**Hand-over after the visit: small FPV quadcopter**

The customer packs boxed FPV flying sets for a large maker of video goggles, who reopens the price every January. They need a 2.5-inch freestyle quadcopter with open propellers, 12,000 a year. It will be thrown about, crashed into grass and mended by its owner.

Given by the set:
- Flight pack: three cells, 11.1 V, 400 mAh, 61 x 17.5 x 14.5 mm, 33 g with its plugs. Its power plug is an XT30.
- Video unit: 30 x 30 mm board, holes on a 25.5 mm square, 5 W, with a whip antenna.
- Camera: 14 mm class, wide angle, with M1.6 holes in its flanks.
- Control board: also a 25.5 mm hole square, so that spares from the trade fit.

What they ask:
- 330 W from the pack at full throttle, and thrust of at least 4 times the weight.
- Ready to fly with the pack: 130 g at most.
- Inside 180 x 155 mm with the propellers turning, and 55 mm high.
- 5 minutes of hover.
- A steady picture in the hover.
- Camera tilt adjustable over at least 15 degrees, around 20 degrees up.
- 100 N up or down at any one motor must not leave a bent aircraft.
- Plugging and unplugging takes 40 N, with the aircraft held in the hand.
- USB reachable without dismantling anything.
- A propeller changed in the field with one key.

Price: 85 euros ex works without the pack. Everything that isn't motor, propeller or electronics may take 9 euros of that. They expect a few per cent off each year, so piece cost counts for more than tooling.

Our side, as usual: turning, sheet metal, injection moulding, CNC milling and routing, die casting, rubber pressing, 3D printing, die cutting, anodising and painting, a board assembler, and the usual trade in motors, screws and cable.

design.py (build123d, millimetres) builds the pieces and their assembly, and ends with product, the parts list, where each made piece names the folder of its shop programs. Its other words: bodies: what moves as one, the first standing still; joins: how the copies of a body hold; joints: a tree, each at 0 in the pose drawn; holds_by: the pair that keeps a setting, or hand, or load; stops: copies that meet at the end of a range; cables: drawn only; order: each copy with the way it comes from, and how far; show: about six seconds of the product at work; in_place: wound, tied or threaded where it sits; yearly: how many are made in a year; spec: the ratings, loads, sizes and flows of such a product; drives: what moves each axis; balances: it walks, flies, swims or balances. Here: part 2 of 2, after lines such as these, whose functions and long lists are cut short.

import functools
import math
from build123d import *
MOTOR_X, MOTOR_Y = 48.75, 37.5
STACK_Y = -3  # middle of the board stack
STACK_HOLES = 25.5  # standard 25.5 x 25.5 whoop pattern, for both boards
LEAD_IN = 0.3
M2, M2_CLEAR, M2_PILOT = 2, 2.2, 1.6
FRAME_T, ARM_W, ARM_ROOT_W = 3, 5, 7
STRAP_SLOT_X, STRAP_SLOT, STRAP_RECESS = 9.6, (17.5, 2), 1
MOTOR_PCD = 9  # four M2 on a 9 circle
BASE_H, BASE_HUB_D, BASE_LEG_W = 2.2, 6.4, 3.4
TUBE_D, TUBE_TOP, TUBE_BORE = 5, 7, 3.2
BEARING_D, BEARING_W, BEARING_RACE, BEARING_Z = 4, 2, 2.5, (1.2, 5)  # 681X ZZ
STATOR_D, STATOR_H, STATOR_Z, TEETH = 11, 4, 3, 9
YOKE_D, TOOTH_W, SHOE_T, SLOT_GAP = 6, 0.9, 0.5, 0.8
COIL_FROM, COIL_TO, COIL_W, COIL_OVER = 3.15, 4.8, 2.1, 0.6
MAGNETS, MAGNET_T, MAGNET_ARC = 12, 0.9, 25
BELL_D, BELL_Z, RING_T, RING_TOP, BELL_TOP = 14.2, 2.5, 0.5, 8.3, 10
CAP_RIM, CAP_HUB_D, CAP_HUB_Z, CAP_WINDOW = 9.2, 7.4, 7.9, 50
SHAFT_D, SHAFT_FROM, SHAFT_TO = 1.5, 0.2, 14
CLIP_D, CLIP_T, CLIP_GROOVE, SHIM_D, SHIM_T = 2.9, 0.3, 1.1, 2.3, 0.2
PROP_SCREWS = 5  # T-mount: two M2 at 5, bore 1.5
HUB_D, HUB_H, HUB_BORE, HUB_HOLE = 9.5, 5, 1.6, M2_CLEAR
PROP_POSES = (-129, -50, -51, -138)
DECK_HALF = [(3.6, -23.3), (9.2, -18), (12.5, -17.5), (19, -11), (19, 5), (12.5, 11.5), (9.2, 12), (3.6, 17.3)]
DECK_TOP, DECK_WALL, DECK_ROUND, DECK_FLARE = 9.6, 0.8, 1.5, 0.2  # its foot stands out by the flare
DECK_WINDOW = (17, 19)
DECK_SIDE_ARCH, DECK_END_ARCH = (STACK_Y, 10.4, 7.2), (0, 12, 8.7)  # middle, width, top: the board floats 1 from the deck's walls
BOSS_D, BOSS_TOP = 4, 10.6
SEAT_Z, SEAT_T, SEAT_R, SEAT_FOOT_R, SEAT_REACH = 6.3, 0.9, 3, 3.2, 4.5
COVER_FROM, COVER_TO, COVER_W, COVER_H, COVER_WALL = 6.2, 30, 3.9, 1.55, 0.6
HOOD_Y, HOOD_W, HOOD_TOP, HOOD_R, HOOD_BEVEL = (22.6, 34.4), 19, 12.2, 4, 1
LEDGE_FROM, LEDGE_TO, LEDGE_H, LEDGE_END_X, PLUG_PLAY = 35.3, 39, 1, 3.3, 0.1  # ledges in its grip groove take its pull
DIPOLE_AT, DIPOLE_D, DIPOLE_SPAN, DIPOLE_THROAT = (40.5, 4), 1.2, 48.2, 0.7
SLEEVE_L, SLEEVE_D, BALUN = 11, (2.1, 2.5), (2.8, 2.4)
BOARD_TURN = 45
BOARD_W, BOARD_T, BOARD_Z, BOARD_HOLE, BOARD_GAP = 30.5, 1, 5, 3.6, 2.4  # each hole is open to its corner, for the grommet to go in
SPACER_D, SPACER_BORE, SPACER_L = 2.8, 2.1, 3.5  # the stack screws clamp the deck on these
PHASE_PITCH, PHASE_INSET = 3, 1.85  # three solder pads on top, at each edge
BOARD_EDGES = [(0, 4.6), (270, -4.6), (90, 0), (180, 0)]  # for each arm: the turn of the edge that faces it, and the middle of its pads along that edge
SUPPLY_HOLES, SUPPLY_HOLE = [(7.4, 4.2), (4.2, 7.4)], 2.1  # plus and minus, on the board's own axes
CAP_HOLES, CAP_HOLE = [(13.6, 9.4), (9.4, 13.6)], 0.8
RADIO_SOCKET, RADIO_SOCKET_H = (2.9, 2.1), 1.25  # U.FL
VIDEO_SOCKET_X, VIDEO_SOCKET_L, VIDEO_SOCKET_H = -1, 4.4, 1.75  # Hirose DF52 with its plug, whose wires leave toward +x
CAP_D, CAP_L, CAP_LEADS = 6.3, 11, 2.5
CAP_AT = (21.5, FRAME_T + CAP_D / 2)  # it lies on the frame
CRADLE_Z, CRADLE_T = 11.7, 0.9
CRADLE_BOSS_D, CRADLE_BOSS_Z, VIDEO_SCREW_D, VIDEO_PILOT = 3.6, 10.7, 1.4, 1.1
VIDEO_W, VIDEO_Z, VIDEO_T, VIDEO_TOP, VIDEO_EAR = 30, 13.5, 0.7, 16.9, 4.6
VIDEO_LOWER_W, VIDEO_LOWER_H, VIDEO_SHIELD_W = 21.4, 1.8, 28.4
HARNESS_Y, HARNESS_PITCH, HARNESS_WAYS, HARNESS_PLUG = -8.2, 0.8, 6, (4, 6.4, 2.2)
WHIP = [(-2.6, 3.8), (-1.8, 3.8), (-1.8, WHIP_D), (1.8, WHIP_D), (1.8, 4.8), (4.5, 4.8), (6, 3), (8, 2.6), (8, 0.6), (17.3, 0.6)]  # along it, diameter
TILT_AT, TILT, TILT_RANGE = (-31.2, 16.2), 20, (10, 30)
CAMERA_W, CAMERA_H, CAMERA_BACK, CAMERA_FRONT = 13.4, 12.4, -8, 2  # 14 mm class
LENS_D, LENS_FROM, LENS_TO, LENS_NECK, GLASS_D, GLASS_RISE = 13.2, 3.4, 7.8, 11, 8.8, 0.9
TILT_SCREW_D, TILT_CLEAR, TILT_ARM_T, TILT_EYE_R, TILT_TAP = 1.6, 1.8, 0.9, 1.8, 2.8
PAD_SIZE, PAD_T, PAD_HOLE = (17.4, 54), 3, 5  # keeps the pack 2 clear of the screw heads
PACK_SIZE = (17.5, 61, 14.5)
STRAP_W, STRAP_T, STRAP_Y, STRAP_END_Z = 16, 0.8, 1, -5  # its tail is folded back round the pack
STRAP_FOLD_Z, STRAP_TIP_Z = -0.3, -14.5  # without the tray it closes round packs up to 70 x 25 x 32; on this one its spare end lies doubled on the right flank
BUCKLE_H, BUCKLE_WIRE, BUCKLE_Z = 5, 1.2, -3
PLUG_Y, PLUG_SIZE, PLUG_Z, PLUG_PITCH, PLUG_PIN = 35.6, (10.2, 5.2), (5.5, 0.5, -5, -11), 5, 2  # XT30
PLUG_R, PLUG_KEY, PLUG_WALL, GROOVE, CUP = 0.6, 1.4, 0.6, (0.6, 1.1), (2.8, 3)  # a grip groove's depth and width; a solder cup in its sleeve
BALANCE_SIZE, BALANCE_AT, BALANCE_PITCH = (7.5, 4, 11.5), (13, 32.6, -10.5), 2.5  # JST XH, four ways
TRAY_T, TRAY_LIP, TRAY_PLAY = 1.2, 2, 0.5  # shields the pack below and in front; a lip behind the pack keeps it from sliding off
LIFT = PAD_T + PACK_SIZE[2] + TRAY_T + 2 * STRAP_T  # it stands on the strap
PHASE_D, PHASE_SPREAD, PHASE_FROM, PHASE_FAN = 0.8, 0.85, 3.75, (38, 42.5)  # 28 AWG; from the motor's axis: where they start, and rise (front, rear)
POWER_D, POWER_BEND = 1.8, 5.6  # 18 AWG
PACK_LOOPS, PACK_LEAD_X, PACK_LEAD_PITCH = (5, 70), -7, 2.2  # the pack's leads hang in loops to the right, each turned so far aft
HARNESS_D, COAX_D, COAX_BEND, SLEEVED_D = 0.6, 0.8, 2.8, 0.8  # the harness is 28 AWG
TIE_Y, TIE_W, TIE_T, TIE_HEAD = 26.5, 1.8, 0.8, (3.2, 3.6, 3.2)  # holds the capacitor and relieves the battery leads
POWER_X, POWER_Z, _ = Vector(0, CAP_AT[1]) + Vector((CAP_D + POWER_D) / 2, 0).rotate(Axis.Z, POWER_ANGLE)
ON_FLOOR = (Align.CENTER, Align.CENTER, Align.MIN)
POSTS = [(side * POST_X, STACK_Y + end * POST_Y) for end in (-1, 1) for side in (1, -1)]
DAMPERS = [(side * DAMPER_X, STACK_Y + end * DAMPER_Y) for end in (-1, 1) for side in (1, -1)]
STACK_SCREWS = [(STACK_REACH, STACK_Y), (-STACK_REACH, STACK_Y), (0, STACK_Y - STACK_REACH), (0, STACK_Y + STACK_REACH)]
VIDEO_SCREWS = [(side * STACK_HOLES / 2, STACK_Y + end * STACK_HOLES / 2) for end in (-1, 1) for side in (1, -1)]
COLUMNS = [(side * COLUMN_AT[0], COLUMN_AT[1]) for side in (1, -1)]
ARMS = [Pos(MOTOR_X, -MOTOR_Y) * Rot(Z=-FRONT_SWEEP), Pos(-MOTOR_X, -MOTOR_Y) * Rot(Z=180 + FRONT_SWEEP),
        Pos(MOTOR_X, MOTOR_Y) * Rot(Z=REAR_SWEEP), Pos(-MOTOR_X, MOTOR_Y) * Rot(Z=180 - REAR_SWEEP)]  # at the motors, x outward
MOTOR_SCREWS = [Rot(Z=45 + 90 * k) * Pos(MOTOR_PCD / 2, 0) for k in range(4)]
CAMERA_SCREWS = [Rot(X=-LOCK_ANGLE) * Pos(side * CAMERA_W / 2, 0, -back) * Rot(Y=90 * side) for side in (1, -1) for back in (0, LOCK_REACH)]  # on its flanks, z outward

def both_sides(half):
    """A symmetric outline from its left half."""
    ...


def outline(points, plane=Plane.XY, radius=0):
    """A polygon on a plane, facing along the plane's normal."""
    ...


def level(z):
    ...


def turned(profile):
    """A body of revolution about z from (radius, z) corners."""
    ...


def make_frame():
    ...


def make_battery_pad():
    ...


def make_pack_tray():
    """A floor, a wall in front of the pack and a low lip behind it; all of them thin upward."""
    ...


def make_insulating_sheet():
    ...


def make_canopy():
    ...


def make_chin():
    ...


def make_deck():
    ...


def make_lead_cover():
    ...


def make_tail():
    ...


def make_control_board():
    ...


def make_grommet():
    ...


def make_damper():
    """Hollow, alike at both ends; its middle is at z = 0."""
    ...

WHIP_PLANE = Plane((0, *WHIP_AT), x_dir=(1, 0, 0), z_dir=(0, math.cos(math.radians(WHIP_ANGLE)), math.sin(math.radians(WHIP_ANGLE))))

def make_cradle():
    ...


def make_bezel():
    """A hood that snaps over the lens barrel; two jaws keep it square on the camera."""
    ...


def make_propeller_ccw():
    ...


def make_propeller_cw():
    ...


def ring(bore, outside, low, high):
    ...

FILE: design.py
def make_motor_base():
    with BuildPart() as base:
        with BuildSketch():
            Circle(BASE_HUB_D / 2)
            for turn in (45, 135):
                SlotCenterToCenter(MOTOR_PCD, BASE_LEG_W, rotation=turn)
        extrude(amount=BASE_H)
        Cylinder(TUBE_D / 2, TUBE_TOP, align=ON_FLOOR)
        Hole(TUBE_BORE / 2)
        for low, high in ((0, BEARING_Z[0] + BEARING_W), (BEARING_Z[1], TUBE_TOP)):
            with Locations((0, 0, low)):
                Cylinder(BEARING_D / 2, high - low, align=ON_FLOOR, mode=Mode.SUBTRACT)
        with Locations(*MOTOR_SCREWS):
            Hole(M2 / 2)
    return base.part


def make_stator_core():
    with BuildPart() as core:
        with BuildSketch(level(STATOR_Z)):
            Circle(STATOR_D / 2)
            Circle(STATOR_D / 2 - SHOE_T, mode=Mode.SUBTRACT)
            with PolarLocations(STATOR_D / 2, TEETH, 180 / TEETH):
                Rectangle(4 * SHOE_T, SLOT_GAP, mode=Mode.SUBTRACT)
            with PolarLocations(0, TEETH):
                Rectangle(STATOR_D / 2 - SHOE_T / 2, TOOTH_W, align=(Align.MIN, Align.CENTER))
            Circle(YOKE_D / 2)
            Circle(TUBE_D / 2, mode=Mode.SUBTRACT)
        extrude(amount=STATOR_H)
    return core.part


def make_winding():
    with BuildPart() as coil:
        with BuildSketch(Plane.YZ.offset(COIL_FROM)), Locations((0, STATOR_Z + STATOR_H / 2)):
            RectangleRounded(COIL_W, STATOR_H + 2 * COIL_OVER, COIL_OVER)
            Rectangle(TOOTH_W, STATOR_H, mode=Mode.SUBTRACT)
        extrude(amount=COIL_TO - COIL_FROM)
    with BuildPart() as winding:
        with PolarLocations(0, TEETH):
            add(coil.part)
        add(ring(YOKE_D, YOKE_D + 1, STATOR_Z - COIL_OVER + 0.1, STATOR_Z - 0.1))  # the wires from coil to coil
    return winding.part


def make_bearing_outer():
    return ring(BEARING_RACE + 0.1, BEARING_D, 0, BEARING_W)


def make_bearing_inner():
    return ring(SHAFT_D, BEARING_RACE, 0, BEARING_W)


def make_flux_ring():
    return ring(BELL_D - 2 * RING_T, BELL_D, BELL_Z, RING_TOP)


def make_magnet():
    inside = BELL_D / 2 - RING_T
    with BuildPart() as magnet:
        revolve(outline([(inside - MAGNET_T, STATOR_Z), (inside, STATOR_Z), (inside, STATOR_Z + STATOR_H), (inside - MAGNET_T, STATOR_Z + STATOR_H)], Plane.XZ), Axis.Z, MAGNET_ARC)
    return magnet.part


def make_bell_cap():
    inside = BELL_D / 2 - RING_T
    with BuildPart() as window:
        revolve(outline([(HUB_D / 2 - 0.6, RING_TOP), (inside - 0.3, RING_TOP), (inside - 0.3, BELL_TOP), (HUB_D / 2 - 0.6, BELL_TOP)], Plane.XZ), Axis.Z, CAP_WINDOW)
    with BuildPart() as cap:
        add(turned([(SHAFT_D / 2, TUBE_TOP), (SHIM_D / 2, TUBE_TOP), (SHIM_D / 2, CAP_HUB_Z), (CAP_HUB_D / 2, CAP_HUB_Z), (CAP_HUB_D / 2 + 0.5, CAP_RIM - 0.3), (inside - 0.5, RING_TOP + 0.2),
                    (inside - 0.5, CAP_HUB_Z - 0.3), (inside, CAP_HUB_Z - 0.3), (inside, RING_TOP), (BELL_D / 2, RING_TOP), (BELL_D / 2, CAP_RIM - 0.2), (BELL_D / 2 - 0.3, CAP_RIM),
                    (HUB_D / 2, BELL_TOP), (SHAFT_D / 2, BELL_TOP)]))
        with PolarLocations(0, 3, 60 - CAP_WINDOW / 2):
            add(window.part, mode=Mode.SUBTRACT)
        with GridLocations(PROP_SCREWS, 0, 2, 1):
            Cylinder(M2 / 2, 2 * BELL_TOP, mode=Mode.SUBTRACT)
    return cap.part


def make_motor_shaft():
    groove = BEARING_Z[0] - SHIM_T - CLIP_T
    return turned([(0, SHAFT_FROM), (SHAFT_D / 2, SHAFT_FROM), (SHAFT_D / 2, groove), (CLIP_GROOVE / 2, groove), (CLIP_GROOVE / 2, groove + CLIP_T), (SHAFT_D / 2, groove + CLIP_T),
                   (SHAFT_D / 2, SHAFT_TO - LEAD_IN), (SHAFT_D / 2 - LEAD_IN, SHAFT_TO), (0, SHAFT_TO)])


def make_shim():
    return ring(SHAFT_D, SHIM_D, BEARING_Z[0] - SHIM_T, BEARING_Z[0])


def make_shaft_clip():
    with BuildPart() as clip:
        with BuildSketch(level(BEARING_Z[0] - SHIM_T)):
            Circle(CLIP_D / 2)
            Circle(CLIP_GROOVE / 2, mode=Mode.SUBTRACT)
            Rectangle(CLIP_D, 0.8 * CLIP_GROOVE, align=(Align.MIN, Align.CENTER), mode=Mode.SUBTRACT)
        extrude(amount=-CLIP_T)
    return clip.part


# ---------------------------------------------------------------- other bought parts

def button_screw(length, head=3.5, high=1.3, key=1.3):
    """M2 button head, after ISO 7380."""
    with BuildPart() as screw:
        Cylinder(head / 2, high, align=ON_FLOOR)
        fillet(screw.edges().group_by(Axis.Z)[-1], 0.7 * high)
        add(turned([(0, -length), (M2 / 2 - 0.2, -length), (M2 / 2, 0.2 - length), (M2 / 2, 0), (0, 0)]))
        with BuildSketch(level(high)):
            RegularPolygon(key / 2, 6, major_radius=False)
        extrude(amount=-0.7 * high, mode=Mode.SUBTRACT)
    return screw.part


def cross_screw(d, length, head, high, point):
    with BuildPart() as screw:
        Cylinder(head / 2, high, align=ON_FLOOR)
        fillet(screw.edges().group_by(Axis.Z)[-1], high / 2)
        add(turned([(0, -length), (max(d / 2 - point / 2, 0.2), -length), (d / 2, point - length), (d / 2, 0), (0, 0)]))
        with BuildSketch(level(high)):
            for turn in (0, 90):
                Rectangle(0.55 * head, 0.13 * head, rotation=turn)
        extrude(amount=-0.6 * high, mode=Mode.SUBTRACT)
    return screw.part


def make_motor_screw():
    return button_screw(5)


def make_propeller_screw():
    return button_screw(7)


def make_stack_screw():
    return cross_screw(M2, 10, 3.8, 1, 0.3)


def make_tail_screw():
    return cross_screw(M2, 8, 3.8, 1, 0.3)


def make_post_screw():
    return cross_screw(M2, 13, 3.8, 1, 0.3)


def make_video_screw():
    return cross_screw(VIDEO_SCREW_D, 3.5, 3.6, 0.9, 0.4)


def make_tilt_screw():
    return cross_screw(TILT_SCREW_D, 3, 3, 0.5, 0.3)


def make_video_board():
    with BuildPart() as board:
        with BuildSketch():
            RectangleRounded(VIDEO_W, VIDEO_W, (VIDEO_W - STACK_HOLES) / 2)
            with GridLocations(STACK_HOLES, STACK_HOLES, 2, 2):
                Circle(VIDEO_SCREW_D / 2 + 0.1, mode=Mode.SUBTRACT)
        extrude(amount=VIDEO_T)
    return board.part


def make_video_upper_shield():
    with BuildPart() as shield:
        with BuildSketch() as plan:
            Rectangle(VIDEO_SHIELD_W, VIDEO_SHIELD_W)
            with GridLocations(VIDEO_W, VIDEO_W, 2, 2):
                Rectangle(2 * VIDEO_EAR, 2 * VIDEO_EAR, mode=Mode.SUBTRACT)
            with Locations((VIDEO_W / 2, HARNESS_Y - STACK_Y + HARNESS_PLUG[1] / 2 + 0.5)):
                Rectangle(2 * VIDEO_EAR, VIDEO_W, align=(Align.CENTER, Align.MAX), mode=Mode.SUBTRACT)
            fillet(plan.vertices(), 0.6)
        extrude(amount=VIDEO_TOP - VIDEO_Z - VIDEO_T)
        chamfer(shield.edges().group_by(Axis.Z)[-1], LEAD_IN)
    return shield.part


def make_video_lower_shield():
    with BuildPart() as shield:
        with BuildSketch():
            RectangleRounded(VIDEO_LOWER_W, VIDEO_LOWER_W, 2)
        extrude(amount=-VIDEO_LOWER_H)
    return shield.part


def make_harness_socket():
    """With its plug; the wires leave toward +x."""
    with BuildPart() as socket:
        Box(*HARNESS_PLUG, align=(Align.MAX, Align.CENTER, Align.MIN))
        chamfer(socket.edges().group_by(Axis.Z)[-1], LEAD_IN)
    return socket.part


def make_camera():
    with BuildPart() as camera:
        with BuildSketch(level(CAMERA_BACK)):
            RectangleRounded(CAMERA_W, CAMERA_H, 1.4)
        extrude(amount=CAMERA_FRONT - CAMERA_BACK)
        chamfer(camera.edges().group_by(Axis.Z)[0], 0.8)
        add(turned([(0, CAMERA_FRONT), (LENS_NECK / 2, CAMERA_FRONT), (LENS_NECK / 2, LENS_FROM), (LENS_D / 2, LENS_FROM), (LENS_D / 2, LENS_TO - 0.4), (LENS_D / 2 - 0.4, LENS_TO),
                    (GLASS_D / 2, LENS_TO), (GLASS_D / 2, LENS_TO - 1.5), (0, LENS_TO - 1.5)]))
        with Locations(*CAMERA_SCREWS):
            Cylinder(TILT_SCREW_D / 2, 2 * TILT_TAP, mode=Mode.SUBTRACT)
    return camera.part


def make_lens_glass():
    with BuildPart() as glass:
        with BuildSketch(Plane.XZ):
            with BuildLine():
                rim = (GLASS_D / 2, LENS_TO - 0.6)
                Polyline(rim, (GLASS_D / 2, LENS_TO - 1.5), (0, LENS_TO - 1.5), (0, rim[1] + GLASS_RISE))
                TangentArc((0, rim[1] + GLASS_RISE), rim, tangent=(1, 0))
            make_face()
        revolve(axis=Axis.Z)
    return glass.part


def make_whip_antenna():
    return turned([(0, WHIP[0][0]), *((d / 2, along) for along, d in WHIP), (0, WHIP[-1][0])])


def make_dipole():
    tip = DIPOLE_SPAN / 2
    with BuildPart() as dipole:
        with BuildSketch() as section:
            half = [(BALUN[0] / 2, BALUN[1] / 2), (BALUN[0] / 2, DIPOLE_D / 2), (tip - SLEEVE_L, DIPOLE_D / 2), (tip - SLEEVE_L, SLEEVE_D[0] / 2), (tip, SLEEVE_D[1] / 2), (tip, 0)]
            add(outline(both_sides(half)))
            fillet(section.vertices().filter_by(lambda v: v.Y > SLEEVE_D[1] / 2 - 0.01), 0.9)
        revolve(axis=Axis.X)
    return dipole.part


def make_capacitor():
    with BuildPart() as can:
        Cylinder(CAP_D / 2, CAP_L, align=ON_FLOOR)
        fillet(can.edges().filter_by(GeomType.CIRCLE), 0.4)
        with Locations((0, 0, 1.5)):
            Torus(CAP_D / 2 + 0.2, 0.45, mode=Mode.SUBTRACT)
    return can.part


def plug_section(inset, z):
    """XT30: square at its plus end and keyed by two bevels at its minus end."""
    with BuildSketch(level(z)) as section:
        Rectangle(PLUG_SIZE[0] - 2 * inset, PLUG_SIZE[1] - 2 * inset)
        chamfer(section.vertices().group_by(Axis.X)[0], PLUG_KEY - inset)
        if not inset:
            fillet(section.vertices(), PLUG_R)
    return section.sketch


def plug_body(low, high, groove, cups):
    """With a grip groove and two solder cups, each about that height."""
    with BuildPart() as body:
        extrude(plug_section(0, low), high - low)
        with Locations((0, 0, groove)):
            Box(*PLUG_SIZE, GROOVE[1], mode=Mode.SUBTRACT)
        extrude(plug_section(GROOVE[0], groove), GROOVE[1] / 2, both=True)
        with Locations((0, 0, cups)), GridLocations(PLUG_PITCH, 0, 2, 1):
            Cylinder(CUP[0] / 2, CUP[1])
    return body.part


def make_power_plug():
    top, floor, mouth, _ = PLUG_Z
    with BuildPart() as plug:
        add(plug_body(mouth, top, FRAME_T + LEDGE_H / 2, top + CUP[1] / 2))
        extrude(plug_section(PLUG_WALL, mouth), floor - mouth, mode=Mode.SUBTRACT)
        with Locations((0, 0, mouth + 0.5)), GridLocations(PLUG_PITCH, 0, 2, 1):
            Cylinder(PLUG_PIN / 2, floor - mouth, align=ON_FLOOR)
    return plug.part


def make_pack_plug():
    _, floor, mouth, end = PLUG_Z
    with BuildPart() as plug:
        add(plug_body(end, mouth, end + 2 * LEDGE_H, end - CUP[1] / 2))
        extrude(plug_section(PLUG_WALL + 0.05, mouth), floor - mouth - 0.1)
        with Locations((0, 0, mouth)), GridLocations(PLUG_PITCH, 0, 2, 1):
            Cylinder(PLUG_PIN / 2, floor - mouth, align=ON_FLOOR, mode=Mode.SUBTRACT)
    return plug.part


def make_balance_plug():
    """The wires enter from -x."""
    with BuildPart() as plug:
        Box(*BALANCE_SIZE)
        with Locations(Plane.XZ.offset(BALANCE_SIZE[1] / 2)), Locations((1, 0)), GridLocations(0, BALANCE_PITCH, 1, 4):
            Box(3, 1, 1, mode=Mode.SUBTRACT)
    return plug.part


def make_spacer():
    return ring(SPACER_BORE, SPACER_D, 0, SPACER_L)


def make_cable_tie():
    """Round the capacitor and both battery leads, and down through the frame."""
    inside = POWER_X + POWER_D / 2
    with BuildPart() as tie:
        with BuildSketch(Plane.XZ):
            for grow, mode in ((TIE_T, Mode.ADD), (0, Mode.SUBTRACT)):
                with BuildSketch(mode=mode):
                    with Locations((0, CAP_AT[1])):
                        Circle(CAP_D / 2 + grow)
                    with Locations((POWER_X, POWER_Z), (-POWER_X, POWER_Z)):
                        Circle(POWER_D / 2 + grow)
                    with Locations((0, -grow)):
                        Rectangle(2 * (inside + grow), FRAME_T, align=(Align.CENTER, Align.MIN))
                    make_hull()
        extrude(amount=TIE_W / 2, both=True)
        with Locations((inside, 0, FRAME_T + 0.2)):
            Box(*TIE_HEAD, align=(Align.MIN, Align.CENTER, Align.MIN))
    return tie.part


def make_buckle():
    with BuildPart() as buckle:
        with BuildSketch(Plane.YZ):
            RectangleRounded(STRAP_W + 3 * BUCKLE_WIRE, BUCKLE_H, 1.5 * BUCKLE_WIRE)
            RectangleRounded(STRAP_W + BUCKLE_WIRE, BUCKLE_H - 2 * BUCKLE_WIRE, BUCKLE_WIRE / 2, mode=Mode.SUBTRACT)
        extrude(amount=BUCKLE_WIRE)
        fillet(buckle.edges().filter_by(Axis.X, reverse=True), 0.4)
    return buckle.part


def make_battery():
    with BuildPart() as pack:
        Box(*PACK_SIZE, align=(Align.CENTER, Align.CENTER, Align.MAX))
        fillet(pack.edges(), 0.8)
    return pack.part


def make_strap():
    """Once round frame, pack and tray, through the buckle, and back on itself."""
    top, bottom, bar = FRAME_T - STRAP_RECESS, -PAD_T - PACK_SIZE[2] - TRAY_T, (PACK_SIZE[0] / 2 + STRAP_T + BUCKLE_WIRE / 2, BUCKLE_Z - (BUCKLE_H - BUCKLE_WIRE) / 2)
    with BuildPart() as strap:
        with BuildSketch(Plane.XZ):
            with Locations((0, (top + bottom) / 2)):
                RectangleRounded(PACK_SIZE[0] + 4 * STRAP_T, top - bottom + 4 * STRAP_T, 2 * STRAP_T + 0.3)
            with Locations((0, STRAP_END_Z)):
                Rectangle(MOTOR_X, MOTOR_X, align=(Align.CENTER, Align.MIN), mode=Mode.SUBTRACT)
            with Locations((-PACK_SIZE[0] / 2 - 2 * STRAP_T, (STRAP_FOLD_Z + STRAP_TIP_Z) / 2)):
                RectangleRounded(2 * STRAP_T, STRAP_FOLD_Z - STRAP_TIP_Z, STRAP_T / 2)
            with Locations(bar):
                RectangleRounded(BUCKLE_WIRE + 2 * STRAP_T, BUCKLE_WIRE + 2 * STRAP_T, STRAP_T + 0.3)
                RectangleRounded(BUCKLE_WIRE, BUCKLE_WIRE, 0.3, mode=Mode.SUBTRACT)
            with Locations((0, (top + bottom) / 2)):
                RectangleRounded(PACK_SIZE[0] + 2 * STRAP_T, top - bottom + 2 * STRAP_T, STRAP_T + 0.3)
                RectangleRounded(PACK_SIZE[0], top - bottom, 0.3, mode=Mode.SUBTRACT)
        extrude(amount=STRAP_W / 2, both=True)
    return strap.part


# ---------------------------------------------------------------- assembly

AIRFRAME = Pos(Z=LIFT)
UPSIDE_DOWN = Rot(X=180)
MOTORS = [AIRFRAME * Pos(Z=FRAME_T) * arm for arm in ARMS]
CLOCKWISE = [True, False, False, True]
ROTORS = [Pos(motor.position) * Rot(Z=pose) for motor, pose in zip(MOTORS, PROP_POSES)]
BOARD = AIRFRAME * Pos(0, STACK_Y, BOARD_Z) * Rot(Z=BOARD_TURN)
VIDEO = AIRFRAME * Pos(0, STACK_Y, VIDEO_Z)
CAMERA = AIRFRAME * Pos(0, *TILT_AT) * Rot(X=90 - TILT)

if __name__ == "__main__":
    base, core, winding, outer, inner = make_motor_base(), make_stator_core(), make_winding(), make_bearing_outer(), make_bearing_inner()
    cap, flux_ring, magnet, shaft, shim, clip = make_bell_cap(), make_flux_ring(), make_magnet(), make_motor_shaft(), make_shim(), make_shaft_clip()
    cw, ccw, cover, grommet, damper = make_propeller_cw(), make_propeller_ccw(), make_lead_cover(), make_grommet(), make_damper()
    motor_screw, propeller_screw, stack_screw, post_screw = make_motor_screw(), make_propeller_screw(), make_stack_screw(), make_post_screw()
    tail_screw, video_screw, tilt_screw, spacer = make_tail_screw(), make_video_screw(), make_tilt_screw(), make_spacer()
    assembly = Compound(children=[
        AIRFRAME * make_frame(),  # Frame-1
        AIRFRAME * make_canopy(),  # Canopy-1
        AIRFRAME * make_chin(),  # Chin-1
        AIRFRAME * make_deck(),  # Deck-1
        AIRFRAME * make_tail(),  # Tail bracket-1
        AIRFRAME * make_cradle(),  # Cradle-1
        *[motor * cover for motor in MOTORS],  # Lead cover
        *[motor * base for motor in MOTORS],  # Motor base
        *[motor * core for motor in MOTORS],  # Stator core
        *[motor * winding for motor in MOTORS],  # Winding
        *[motor * Pos(Z=z) * outer for motor in MOTORS for z in BEARING_Z],  # Bearing outer ring
        *[rotor * Pos(Z=z) * inner for rotor in ROTORS for z in BEARING_Z],  # Bearing inner ring
        *[rotor * cap for rotor in ROTORS],  # Bell cap
        *[rotor * flux_ring for rotor in ROTORS],  # Flux ring
        *[rotor * Rot(Z=360 / MAGNETS * k) * magnet for rotor in ROTORS for k in range(MAGNETS)],  # Magnet
        *[rotor * shaft for rotor in ROTORS],  # Motor shaft
        *[rotor * shim for rotor in ROTORS],  # Shim
        *[rotor * clip for rotor in ROTORS],  # Shaft clip
        *[motor * screw * Pos(Z=-FRAME_T) * UPSIDE_DOWN * motor_screw for motor in MOTORS for screw in MOTOR_SCREWS],  # Motor screw
        *[rotor * Pos(Z=BELL_TOP) * cw for rotor, clockwise in zip(ROTORS, CLOCKWISE) if clockwise],  # Propeller CW
        *[rotor * Pos(Z=BELL_TOP) * ccw for rotor, clockwise in zip(ROTORS, CLOCKWISE) if not clockwise],  # Propeller CCW
        *[rotor * Pos(side * PROP_SCREWS / 2, 0, BELL_TOP + HUB_H) * propeller_screw for rotor in ROTORS for side in (1, -1)],  # Propeller screw
        BOARD * Pos(Z=FRAME_T - BOARD_Z) * make_insulating_sheet(),  # Insulating sheet-1
        BOARD * make_control_board(),  # Control board-1
        *[AIRFRAME * Pos(x, y, FRAME_T) * grommet for x, y in STACK_SCREWS],  # Grommet
        *[AIRFRAME * Pos(x, y, FRAME_T) * spacer for x, y in STACK_SCREWS],  # Spacer
        *[AIRFRAME * Pos(x, y) * UPSIDE_DOWN * stack_screw for x, y in STACK_SCREWS],  # Stack screw
        *[AIRFRAME * Pos(x, y) * UPSIDE_DOWN * post_screw for x, y in POSTS],  # Post screw
        *[AIRFRAME * Pos(x, y) * UPSIDE_DOWN * tail_screw for x, y in COLUMNS],  # Tail screw
        *[AIRFRAME * Pos(x, y, (SEAT_Z + SEAT_T + CRADLE_Z) / 2) * damper for x, y in DAMPERS],  # Damper
        VIDEO * make_video_board(),  # Video board-1
        VIDEO * Pos(Z=VIDEO_T) * make_video_upper_shield(),  # Video upper shield-1
        VIDEO * make_video_lower_shield(),  # Video lower shield-1
        AIRFRAME * Pos(VIDEO_W / 2, HARNESS_Y, VIDEO_Z + VIDEO_T) * make_harness_socket(),  # Harness socket-1
        *[AIRFRAME * Pos(x, y, VIDEO_Z + VIDEO_T) * video_screw for x, y in VIDEO_SCREWS],  # Video screw
        AIRFRAME * WHIP_PLANE.location * make_whip_antenna(),  # Whip antenna-1
        CAMERA * make_bezel(),  # Camera bezel-1
        CAMERA * make_camera(),  # Camera-1
        CAMERA * make_lens_glass(),  # Lens glass-1
        *[CAMERA * screw * Pos(Z=TILT_ARM_T) * tilt_screw for screw in CAMERA_SCREWS],  # Tilt screw
        AIRFRAME * Pos(0, *DIPOLE_AT) * make_dipole(),  # Dipole-1
        AIRFRAME * Pos(0, *CAP_AT) * Rot(X=-90) * make_capacitor(),  # Capacitor-1
        AIRFRAME * Pos(0, TIE_Y) * make_cable_tie(),  # Cable tie-1
        AIRFRAME * Pos(0, PLUG_Y) * make_power_plug(),  # Power plug-1
        AIRFRAME * Pos(Z=-PAD_T) * make_battery_pad(),  # Battery pad-1
        AIRFRAME * Pos(Z=-PAD_T) * make_battery(),  # Battery-1
        AIRFRAME * Pos(Z=-PAD_T - PACK_SIZE[2] - TRAY_T) * make_pack_tray(),  # Pack tray-1
        AIRFRAME * Pos(0, PLUG_Y) * make_pack_plug(),  # Pack plug-1
        AIRFRAME * Pos(BALANCE_AT) * make_balance_plug(),  # Balance plug-1
        AIRFRAME * Pos(0, STRAP_Y) * make_strap(),  # Strap-1
        AIRFRAME * Pos(PACK_SIZE[0] / 2 + STRAP_T, STRAP_Y, BUCKLE_Z) * make_buckle(),  # Strap buckle-1
    ])

MOTOR = "brushless outrunner motor 1104, 5000 KV, 3S, 8 A peak, shaft 1.5"
PROPELLER = "three-blade propeller 65 x 40, T-mount with a 1.5 bore"
VIDEO_UNIT = "digital HD video transmitter 30 x 30, 3.7 to 13.2 V, 5 W"
CAMERA_UNIT = "wide-angle HD FPV camera, 14 mm class, with its coaxial lead"
STRAP = "hook-and-loop battery strap 16 x 150 with a steel buckle"
PACK = "lithium polymer flight pack 3S 11.1 V 400 mAh 100C, with XT30 and JST XH balance leads"


def made(folder, material, finish, **more):
    return {"folder": folder, "material": material, "finish": finish, **more}


def bought(name, material, finish, grams, **more):
    return {"bought": name, "material": material, "finish": finish, "grams": grams, **more}


def male(d, pitch, length):
    return [{"male": True, "d": d, "pitch": pitch, "from": [0, 0, 0], "to": [0, 0, -length]}]


def tapped(d, pitch, holes):
    return [{"male": False, "d": d, "pitch": pitch, "from": list(mouth), "to": list(end)} for mouth, end in holes]


BLACK = "#2e2f33 plastic"
PIECES = {
    "Frame": made("frame", "aluminium 7075-T6", "black anodised"),
    "Canopy": made("canopy", "PC", "#6f45a3 plastic"),
    "Chin": made("chin", "PA6", BLACK),
    "Deck": made("deck", "PA6", BLACK),
    "Tail bracket": made("tail_bracket", "PA6", BLACK),
    "Cradle": made("cradle", "PA6", BLACK),
    "Camera bezel": made("camera_bezel", "PA6", BLACK),
    "Lead cover": made("lead_cover", "PA6", BLACK),
    "Damper": made("damper", "silicone", "#45464b rubber"),
    "Grommet": made("grommet", "silicone", "#45464b rubber"),
    "Control board": made("control_board", "FR4", "black"),
    "Insulating sheet": made("insulating_sheet", "PET", "black plastic"),
    "Battery pad": made("battery_pad", "rubber EPDM", "black rubber"),
    "Pack tray": made("pack_tray", "PC", BLACK),
    "Propeller CW": bought(f"{PROPELLER}, clockwise", "PC", "#b4b7bd plastic", 0.85),
    "Propeller CCW": bought(f"{PROPELLER}, anticlockwise", "PC", "#b4b7bd plastic", 0.85),
    "Motor base": bought(MOTOR, "aluminium 7075", "black anodised", 0.45, threads=tapped(M2, 0.4, [(s.position, s.position + (0, 0, BASE_H)) for s in MOTOR_SCREWS])),
    "Stator core": bought(MOTOR, "silicon steel", "#3f6b45 paint", 1),
    "Winding": bought(MOTOR, "copper", "copper", 0.8),
    "Bearing outer ring": bought(MOTOR, "bearing steel", "steel", 0.08),
    "Bearing inner ring": bought(MOTOR, "bearing steel", "steel", 0.04),
    "Bell cap": bought(MOTOR, "aluminium 7075", "#3e4045 paint", 0.45, threads=tapped(M2, 0.4, [((x, 0, BELL_TOP), (x, 0, CAP_HUB_Z)) for x in (PROP_SCREWS / 2, -PROP_SCREWS / 2)])),
    "Flux ring": bought(MOTOR, "steel", "#3e4045 paint", 0.95),
    "Magnet": bought(MOTOR, "neodymium N52", "nickel", 0.07),
    "Motor shaft": bought(MOTOR, "stainless steel 420", "steel", 0.19),
    "Shim": bought(MOTOR, "brass", "brass", 0.005),
    "Shaft clip": bought(MOTOR, "spring steel", "blackened steel", 0.01),
    "Motor screw": bought("button head socket screw M2 x 5 with a nylon locking patch", "steel", "blackened steel", 0.17, threads=male(M2, 0.4, 5)),
    "Propeller screw": bought("button head socket screw M2 x 7 with a nylon locking patch", "steel", "nickel", 0.21, threads=male(M2, 0.4, 7)),
    "Stack screw": bought("low pan head thread-forming screw for plastics 2 x 10", "steel", "blackened steel", 0.26, threads=male(M2, -0.8, 10)),
    "Tail screw": bought("low pan head thread-forming screw for plastics 2 x 8", "steel", "blackened steel", 0.22, threads=male(M2, -0.8, 8)),
    "Post screw": bought("low pan head thread-forming screw for plastics 2 x 13", "steel", "blackened steel", 0.32, threads=male(M2, -0.8, 13)),
    "Video screw": bought("washer head thread-forming screw 1.4 x 3.5", "steel", "nickel", 0.09, threads=male(VIDEO_SCREW_D, -0.45, 3.5)),
    "Tilt screw": bought("wafer head screw M1.6 x 3 with a nylon locking patch", "steel", "blackened steel", 0.07, threads=male(TILT_SCREW_D, 0.35, 3)),
    "Video board": bought(VIDEO_UNIT, "FR4", "black plastic", 2.6),
    "Video upper shield": bought(VIDEO_UNIT, "nickel silver", "nickel", 1.5),
    "Video lower shield": bought(VIDEO_UNIT, "nickel silver", "nickel", 0.9),
    "Harness socket": bought(VIDEO_UNIT, "PA6", "black plastic", 0.1),
    "Whip antenna": bought("5.8 GHz whip antenna with U.FL lead", "brass in TPE", "#6b6c74 plastic", 0.7),
    "Camera": bought(CAMERA_UNIT, "aluminium", "#45474d paint", 3, threads=tapped(TILT_SCREW_D, 0.35, [(s.position, (s * Pos(Z=-TILT_TAP)).position) for s in CAMERA_SCREWS])),
    "Lens glass": bought(CAMERA_UNIT, "glass", "#14261a plastic", 0.2),
    "Dipole": bought("2.4 GHz T dipole antenna with U.FL lead", "copper in TPE", "black rubber", 0.5),
    "Capacitor": bought("low-ESR electrolytic capacitor 220 uF 25 V, 6.3 x 11", "aluminium", "black plastic", 0.6),
    "Power plug": bought("XT30 plug, male, with a grip groove, 15 A, 30 A peak", "PA6", "#f2c614 plastic", 0.8),
    "Battery": bought(PACK, "lithium polymer cells in a sleeve", "#3a3d44 plastic", 31),
    "Pack plug": bought(PACK, "PA6", "#f2c614 plastic", 0.8),
    "Balance plug": bought(PACK, "PA6", "white plastic", 0.4),
    "Strap": bought(STRAP, "fabric", "black fabric", 1),
    "Strap buckle": bought(STRAP, "steel", "nickel", 0.4),
    "Spacer": bought("brass spacer tube 2.8 x 2.1 x 3.5", "brass", "brass", 0.08),
    "Cable tie": bought("cable tie 1.8 x 71", "PA66", "black plastic", 0.1),
}


def copies(name, count, first=1):
    return [f"{name}-{first + k}" for k in range(count)]


def point(place, x=0, y=0, z=0):
    return [round(v, 3) for v in (place * Pos(x, y, z)).position]


def way(place, x, y, z):
    return [round(v, 4) for v in (place * Pos(x, y, z)).position - place.position]


ROTOR_NAMES = ["front left rotor", "front right rotor", "rear left rotor", "rear right rotor"]
PROPELLERS = ["Propeller CW-1", "Propeller CCW-1", "Propeller CCW-2", "Propeller CW-2"]
STATORS = [[f"Motor base-{k + 1}", f"Stator core-{k + 1}", f"Winding-{k + 1}", *copies("Bearing outer ring", 2, 2 * k + 1)] for k in range(4)]
BELLS = [[*(f"{name}-{k + 1}" for name in ("Bell cap", "Flux ring", "Motor shaft", "Shim", "Shaft clip")), *copies("Bearing inner ring", 2, 2 * k + 1),
          *copies("Magnet", MAGNETS, MAGNETS * k + 1)] for k in range(4)]

VIDEO_PARTS = ["Video board-1", "Video upper shield-1", "Video lower shield-1", "Harness socket-1"]
UP, DOWN, FORWARD = [0, 0, 1], [0, 0, -1], [0, -1, 0]


def spin(*turns):
    return {name: 360 * count * (-1 if clockwise else 1) for name, count, clockwise in zip(ROTOR_NAMES, turns, CLOCKWISE)}


def cable(d, finish, *stations, first="frame"):
    """Each station is a point and the cable's heading there. The first may lie on another body."""
    return {"d": d, "finish": finish, "through": [["frame" if k else first, at, [round(v, 4) for v in Vector(heading).normalized()]] for k, (at, heading) in enumerate(stations)]}


def airframe(x, y, z):
    return point(AIRFRAME, x, y, z)


def phase_lead(arm, k):
    """Out between the legs of the motor's base, under the lead cover and the deck's cuff, and up to its pad on top of the board."""
    motor, side, high = MOTORS[arm], k * PHASE_SPREAD, PHASE_D / 2 + 0.05
    inward, (turn, middle) = way(motor, -1, 0, 0), BOARD_EDGES[arm]
    fan = point(motor, -PHASE_FAN[arm // 2], side, high)
    pad = point(BOARD * Rot(Z=turn), middle + k * PHASE_PITCH, PHASE_INSET - BOARD_W / 2, BOARD_T + PHASE_D / 2)
    chord = (Vector(pad) - Vector(fan)).normalized()
    return cable(PHASE_D, "black rubber", (point(motor, -PHASE_FROM, side, STATOR_Z - COIL_OVER), way(motor, -0.25, 0, -1)), (point(motor, -COVER_FROM, side, high), inward),
                 (fan, inward), (pad, (chord.X, chord.Y, -0.25)))


def power_leads(side, colour):
    """One pole: from the pack in a loop to its plug, from the power plug under the tie to the board, and from the capacitor to its hole."""
    pin, beside, pole = side * PLUG_PITCH / 2, side * POWER_X, side < 0
    (x, y, top), cap_hole = (point(BOARD, *holes[pole], BOARD_T) for holes in (SUPPLY_HOLES, CAP_HOLES))
    cup, loop, over_parts = Vector(pin, PLUG_Y, PLUG_Z[3] - CUP[1] / 2), Vector(-POWER_BEND, 0).rotate(Axis.Z, -PACK_LOOPS[pole]), DECK_END_ARCH[2] - POWER_D / 2 - 0.05
    rise, outlet = cup + 2 * loop, Vector(PACK_LEAD_X, PACK_SIZE[1] / 2, cup.Z + POWER_BEND + pole * PACK_LEAD_PITCH)
    home = Vector(outlet.X - rise.X, outlet.Y - rise.Y).normalized()
    return [
        cable(POWER_D, colour, (airframe(*cup), DOWN), (airframe(*cup + loop - Vector(0, 0, POWER_BEND)), tuple(loop)), (airframe(*rise), UP),
              (airframe(*rise + (home + Vector(UP)) * POWER_BEND), tuple(home)), (airframe(*outlet), tuple(home))),
        cable(POWER_D, colour, (airframe(pin, PLUG_Y, POWER_Z), (side * 0.7, -1, 0)), (airframe(beside, CAP_AT[0] + CAP_L - 1, POWER_Z), FORWARD), (airframe(beside, CAP_AT[0] + 2, POWER_Z), FORWARD),
              (airframe(beside, DECK_HALF[-1][1], over_parts), FORWARD), (airframe(beside * 0.9, DECK_HALF[-2][1] - 1, over_parts), (-side * 0.15, -1, 0)), (point(Pos(x, y, top + POWER_D / 2)), (-side * 0.2, -1, -0.25))),
        cable(SLEEVED_D, colour, (airframe(side * CAP_LEADS / 2, *CAP_AT), FORWARD), (airframe(cap_hole[0], STACK_SCREWS[3][1] + 1, BOARD_Z + BOARD_T + 0.6), FORWARD), (cap_hole, (0, -1, -0.45)))]


def harness_wire(k):
    """From the video unit's plug, in a loop that leaves the dampers free, in under the cradle and down to the board's socket."""
    y, high, low = HARNESS_Y + (k - (HARNESS_WAYS - 1) / 2) * HARNESS_PITCH, VIDEO_Z + VIDEO_T + HARNESS_PLUG[2] / 2, (DECK_TOP + CRADLE_Z) / 2
    loop = (high - low) / 2
    return cable(HARNESS_D, "black rubber", (airframe(VIDEO_W / 2, y, high), (1, 0, 0)), (airframe(VIDEO_W / 2 + loop, y, low + loop), DOWN), (airframe(VIDEO_W / 2, y, low), (-1, 0, 0)),
                 (airframe(DECK_WINDOW[0] / 2, y, low), (-1, 0, 0)), (airframe(VIDEO_SOCKET_X + VIDEO_SOCKET_L / 2, y, BOARD_Z + BOARD_T + VIDEO_SOCKET_H / 2), (-1, 0, 0)))


def coaxial_leads():
    """Camera, whip antenna and dipole. The camera's lead is plugged at both ends under its units' covers, and its loop takes up the tilt."""
    over_hood, over_deck, over_video = HOOD_TOP + COAX_D / 2 + 0.05, DECK_TOP + COAX_D / 2 + 0.05, VIDEO_TOP + COAX_D / 2
    return [
        cable(COAX_D, "black rubber", (point(CAMERA, 0, CAMERA_H / 2, CAMERA_BACK + 1.5), way(CAMERA, 0, 1, 0)), (airframe(1, -17, 23), (0.4, 1, 0)), (airframe(2, -6, over_video), (-0.3, 1, -0.2)), first="camera"),
        cable(COAX_D, "black rubber", (point(AIRFRAME * WHIP_PLANE.location, 0, 0, WHIP[0][0]), way(WHIP_PLANE.location, 0, 0, -1)), (airframe(-6, 3, over_video), (-1, -1, 0))),
        cable(COAX_D, "black rubber", (airframe(0, DIPOLE_AT[0], DIPOLE_AT[1] + BALUN[1] / 2), UP), (airframe(0, DIPOLE_AT[0], over_hood - COAX_BEND), UP),
              (airframe(0, DIPOLE_AT[0] - COAX_BEND, over_hood), FORWARD), (airframe(0, HOOD_Y[0] + 0.3, over_hood), FORWARD),
              (airframe(-BOSS_D * 0.75, DECK_HALF[-1][1] - 0.5, over_deck + 0.3), (-0.2, -1, -0.1)), (airframe(-BOSS_D * 0.75, STACK_Y + DECK_WINDOW[1] / 2, over_deck), (0.2, -1, 0)),
              (point(BOARD, *RADIO_SOCKET, BOARD_T + RADIO_SOCKET_H + COAX_D / 2), (0.5, -1, 0)))]


def balance_wire(k):
    """Out of the pack's sleeve and across its end."""
    y, z = PACK_SIZE[1] / 2, BALANCE_AT[2] + (k - 1.5) * BALANCE_PITCH
    return cable(0.9, "black rubber" if k < 3 else "red rubber", (airframe(PACK_LEAD_X / 2 - 1, y, z), (1, 0.5, 0)), (airframe(0, y + 1, z), (1, 0, 0)),
                 (airframe(BALANCE_AT[0] - BALANCE_SIZE[0] / 2, BALANCE_AT[1], z), (1, 0, 0)))


product = {
    "name": "2.5-inch FPV freestyle quadcopter",
    "yearly": 12000,
    "pieces": PIECES,
    "bodies": {
        "frame": ["Frame-1"],
        **{name: [*BELLS[k], PROPELLERS[k], *copies("Propeller screw", 2, 2 * k + 1)] for k, name in enumerate(ROTOR_NAMES)},
        "camera": ["Camera-1", "Lens glass-1", "Camera bezel-1", *copies("Tilt screw", 4)]},
    "joins": [
        # Pad, sheet and lead covers are stuck on with pressure-sensitive tape, and peel off for service
        ["Battery pad-1", "Frame-1", "glue"], ["Insulating sheet-1", "Frame-1", "glue"],
        *([cover, "Frame-1", "glue"] for cover in copies("Lead cover", 4)),
        *([grommet, "Control board-1", "snap"] for grommet in copies("Grommet", 4)),
        *([damper, seat, "snap"] for damper in copies("Damper", 4) for seat in ("Deck-1", "Cradle-1")),
        ["Dipole-1", "Tail bracket-1", "snap"], ["Whip antenna-1", "Cradle-1", "snap"], ["Camera bezel-1", "Camera-1", "snap"],
        ["Cable tie-1", "Capacitor-1", "tie"], ["Cable tie-1", "Frame-1", "tie"],
        ["Pack plug-1", "Power plug-1", "press"]],  # held by the plug's split spring contacts, and pulled by hand
    "joints": [
        *({"name": name, "type": "hinge", "on": "frame", "moves": name, "at": point(motor), "axis": UP} for name, motor in zip(ROTOR_NAMES, MOTORS)),
        {"name": "camera tilt", "type": "hinge", "on": "frame", "moves": "camera", "at": point(CAMERA), "axis": [-1, 0, 0], "range": [limit - TILT for limit in TILT_RANGE],
         "holds_by": ["Tilt screw-1", "Cradle-1"]}],
    "stops": [{"joint": "camera tilt", "at": limit - TILT, "between": ["Tilt screw-2", "Cradle-1"]} for limit in TILT_RANGE],
    # 1.9 mN m for each amp, less losses: 5 A rated, 8 A peak. A propeller takes 2 mN m to hover, and 12 at 38,000 rpm, where it lifts about 1.5 N
    "drives": [{"joint": name, "by": [f"Stator core-{k + 1}", f"Flux ring-{k + 1}"], "rated": 0.008, "peak": 0.013, "speed": 6 * 38000} for k, name in enumerate(ROTOR_NAMES)],
    "balances": True,
    # Pack, 11.1 V (12.6 full), 40 A: through the XT30 and two 18 AWG leads to the control board, with 220 uF across its pads. Hover takes 3 A, and full throttle 30 A for a second or two: there the board, which measures it, turns the motors down to spare the plug.
    # A flight pack has no fuse or cut-off, which would drop the aircraft: the board watches its voltage, and the charger its cells by the balance plug. Still missing: a fuse in the plus lead, which carries full throttle and blows only on a short that would down the aircraft anyway.
    # Motors, 8 A peak each: a gate driver and six N-channel transistors of 8.4 milliohms on the control board, three leads along each arm; position from back-EMF.
    # 5 V, 2 A, from the board's step-down converter: the video unit (1 A, on two wires of the harness for each pole), and through it the camera (coaxial lead).
    # 3.3 V, 0.5 A, from the board's linear regulator, which two diodes feed from 5 V or from USB: processors, gyro and receiver, whose dipole hangs on a coaxial lead.
    # Stop: disarming by radio or loss of the link switches the bridges off; pulling the XT30 cuts everything.
    "cables": [*(phase_lead(arm, k) for arm in range(4) for k in (-1, 0, 1)), *power_leads(1, "red rubber"), *power_leads(-1, "black rubber"),
               *map(harness_wire, range(HARNESS_WAYS)), *coaxial_leads(), *map(balance_wire, range(4))],
    "order": [
        {"put": ["Frame-1"]},
        {"put": ["Strap-1", "Strap buckle-1"], "in_place": "threaded"},
        {"put": ["Insulating sheet-1"], "from": UP, "travel": 10},
        {"group": "board", "steps": [
            {"put": ["Control board-1"]},
            {"put": copies("Grommet", 4), "from": DOWN, "travel": 6},
            {"put": copies("Spacer", 4), "from": DOWN, "travel": 10}]},
        {"put": ["@board"], "from": UP, "travel": 15},
        *({"put": [*STATORS[k], *BELLS[k]], "from": UP, "travel": 20} for k in range(4)),
        {"put": copies("Motor screw", 16), "from": DOWN, "travel": 10},  # then the motors' leads are soldered, from above
        *({"put": [cover], "path": [way(motor, -2, 0, 0), [0, 0, 10]]} for cover, motor in zip(copies("Lead cover", 4), MOTORS)),
        {"put": ["Capacitor-1"], "from": UP, "travel": 10},
        {"put": ["Cable tie-1"], "in_place": "tied"},
        {"group": "tail", "steps": [
            {"put": ["Tail bracket-1"]},
            {"put": ["Dipole-1"], "from": DOWN, "travel": 8},
            {"put": ["Power plug-1"], "path": [[0, -4, 0], [0, 0, -10]]}]},
        {"put": ["@tail"], "from": UP, "travel": 20},
        {"put": copies("Tail screw", 2), "from": DOWN, "travel": 12},
        {"group": "deck", "steps": [{"put": ["Deck-1"]}, {"put": copies("Damper", 4), "from": UP, "travel": 8}]},
        {"put": ["@deck"], "from": UP, "travel": 24},
        {"put": copies("Stack screw", 4), "from": DOWN, "travel": 15},  # then the dipole's lead is plugged in, through the deck's window
        {"put": ["Chin-1"], "from": UP, "travel": 15},
        {"group": "camera", "steps": [{"put": ["Camera-1", "Lens glass-1"]}, {"put": ["Camera bezel-1"], "from": way(CAMERA, 0, 0, 1), "travel": 15}]},
        {"group": "video", "steps": [
            {"put": ["Cradle-1"]},
            {"put": VIDEO_PARTS, "from": UP, "travel": 8},
            {"put": copies("Video screw", 4), "from": UP, "travel": 14},
            {"put": ["Whip antenna-1"], "from": way(WHIP_PLANE.location, 0, -1, 0), "travel": 8},
            {"put": ["@camera"], "from": FORWARD, "travel": 20},
            {"put": copies("Tilt screw", 2), "from": [1, 0, 0], "travel": 8},
            {"put": copies("Tilt screw", 2, 3), "from": [-1, 0, 0], "travel": 8}]},
        {"put": ["@video"], "from": UP, "travel": 32},
        {"put": ["Canopy-1"], "path": [[0, 0, 3], [0, 3, 1], [0, 3.8, 0.5], [0, 0.5, 1.5], [0, 0, 48]]},  # slipped over the antenna's whisker
        {"put": copies("Post screw", 4), "from": DOWN, "travel": 18},
        {"put": PROPELLERS, "from": UP, "travel": 35},
        {"put": copies("Propeller screw", 8), "from": UP, "travel": 48},
        {"put": ["Battery pad-1"], "from": DOWN, "travel": 25},  # the strap hangs open until the pack is on
        {"group": "pack", "steps": [{"put": ["Pack tray-1"]}, {"put": ["Battery-1", "Pack plug-1", "Balance plug-1"], "from": UP, "travel": 20}]},
        {"put": ["@pack"], "from": DOWN, "travel": 35}],
    "show": [
        {"move": {"camera tilt": TILT_RANGE[0] - TILT}, "seconds": 0.4},
        {"move": {"camera tilt": TILT_RANGE[1] - TILT}, "seconds": 0.6},
        {"move": spin(1, 1, 1, 1), "seconds": 1, "steady": True},
        {"move": spin(5, 5, 5, 5), "seconds": 1.6, "steady": True},
        {"move": spin(7, 7, 8, 8), "seconds": 1.2, "steady": True},
        {"move": spin(10, 9, 10, 11), "seconds": 1.2, "steady": True}],
    "spec": {"grams": 105,  # estimated: 70 for the aircraft, 2 for the pack's tray and 33 for the pack
             "volts": 11.1, "watts": 300, "size": [162, 134, 50], "mates": [["Frame-1", f"holes {STACK_HOLES}"]],
             "loads": [{"on": "Power plug-1", "newtons": 40, "way": push, "at": airframe(0, PLUG_Y, PLUG_Z[2])} for push in (UP, DOWN)]},  # plugging and unplugging, with the frame in the hand
}
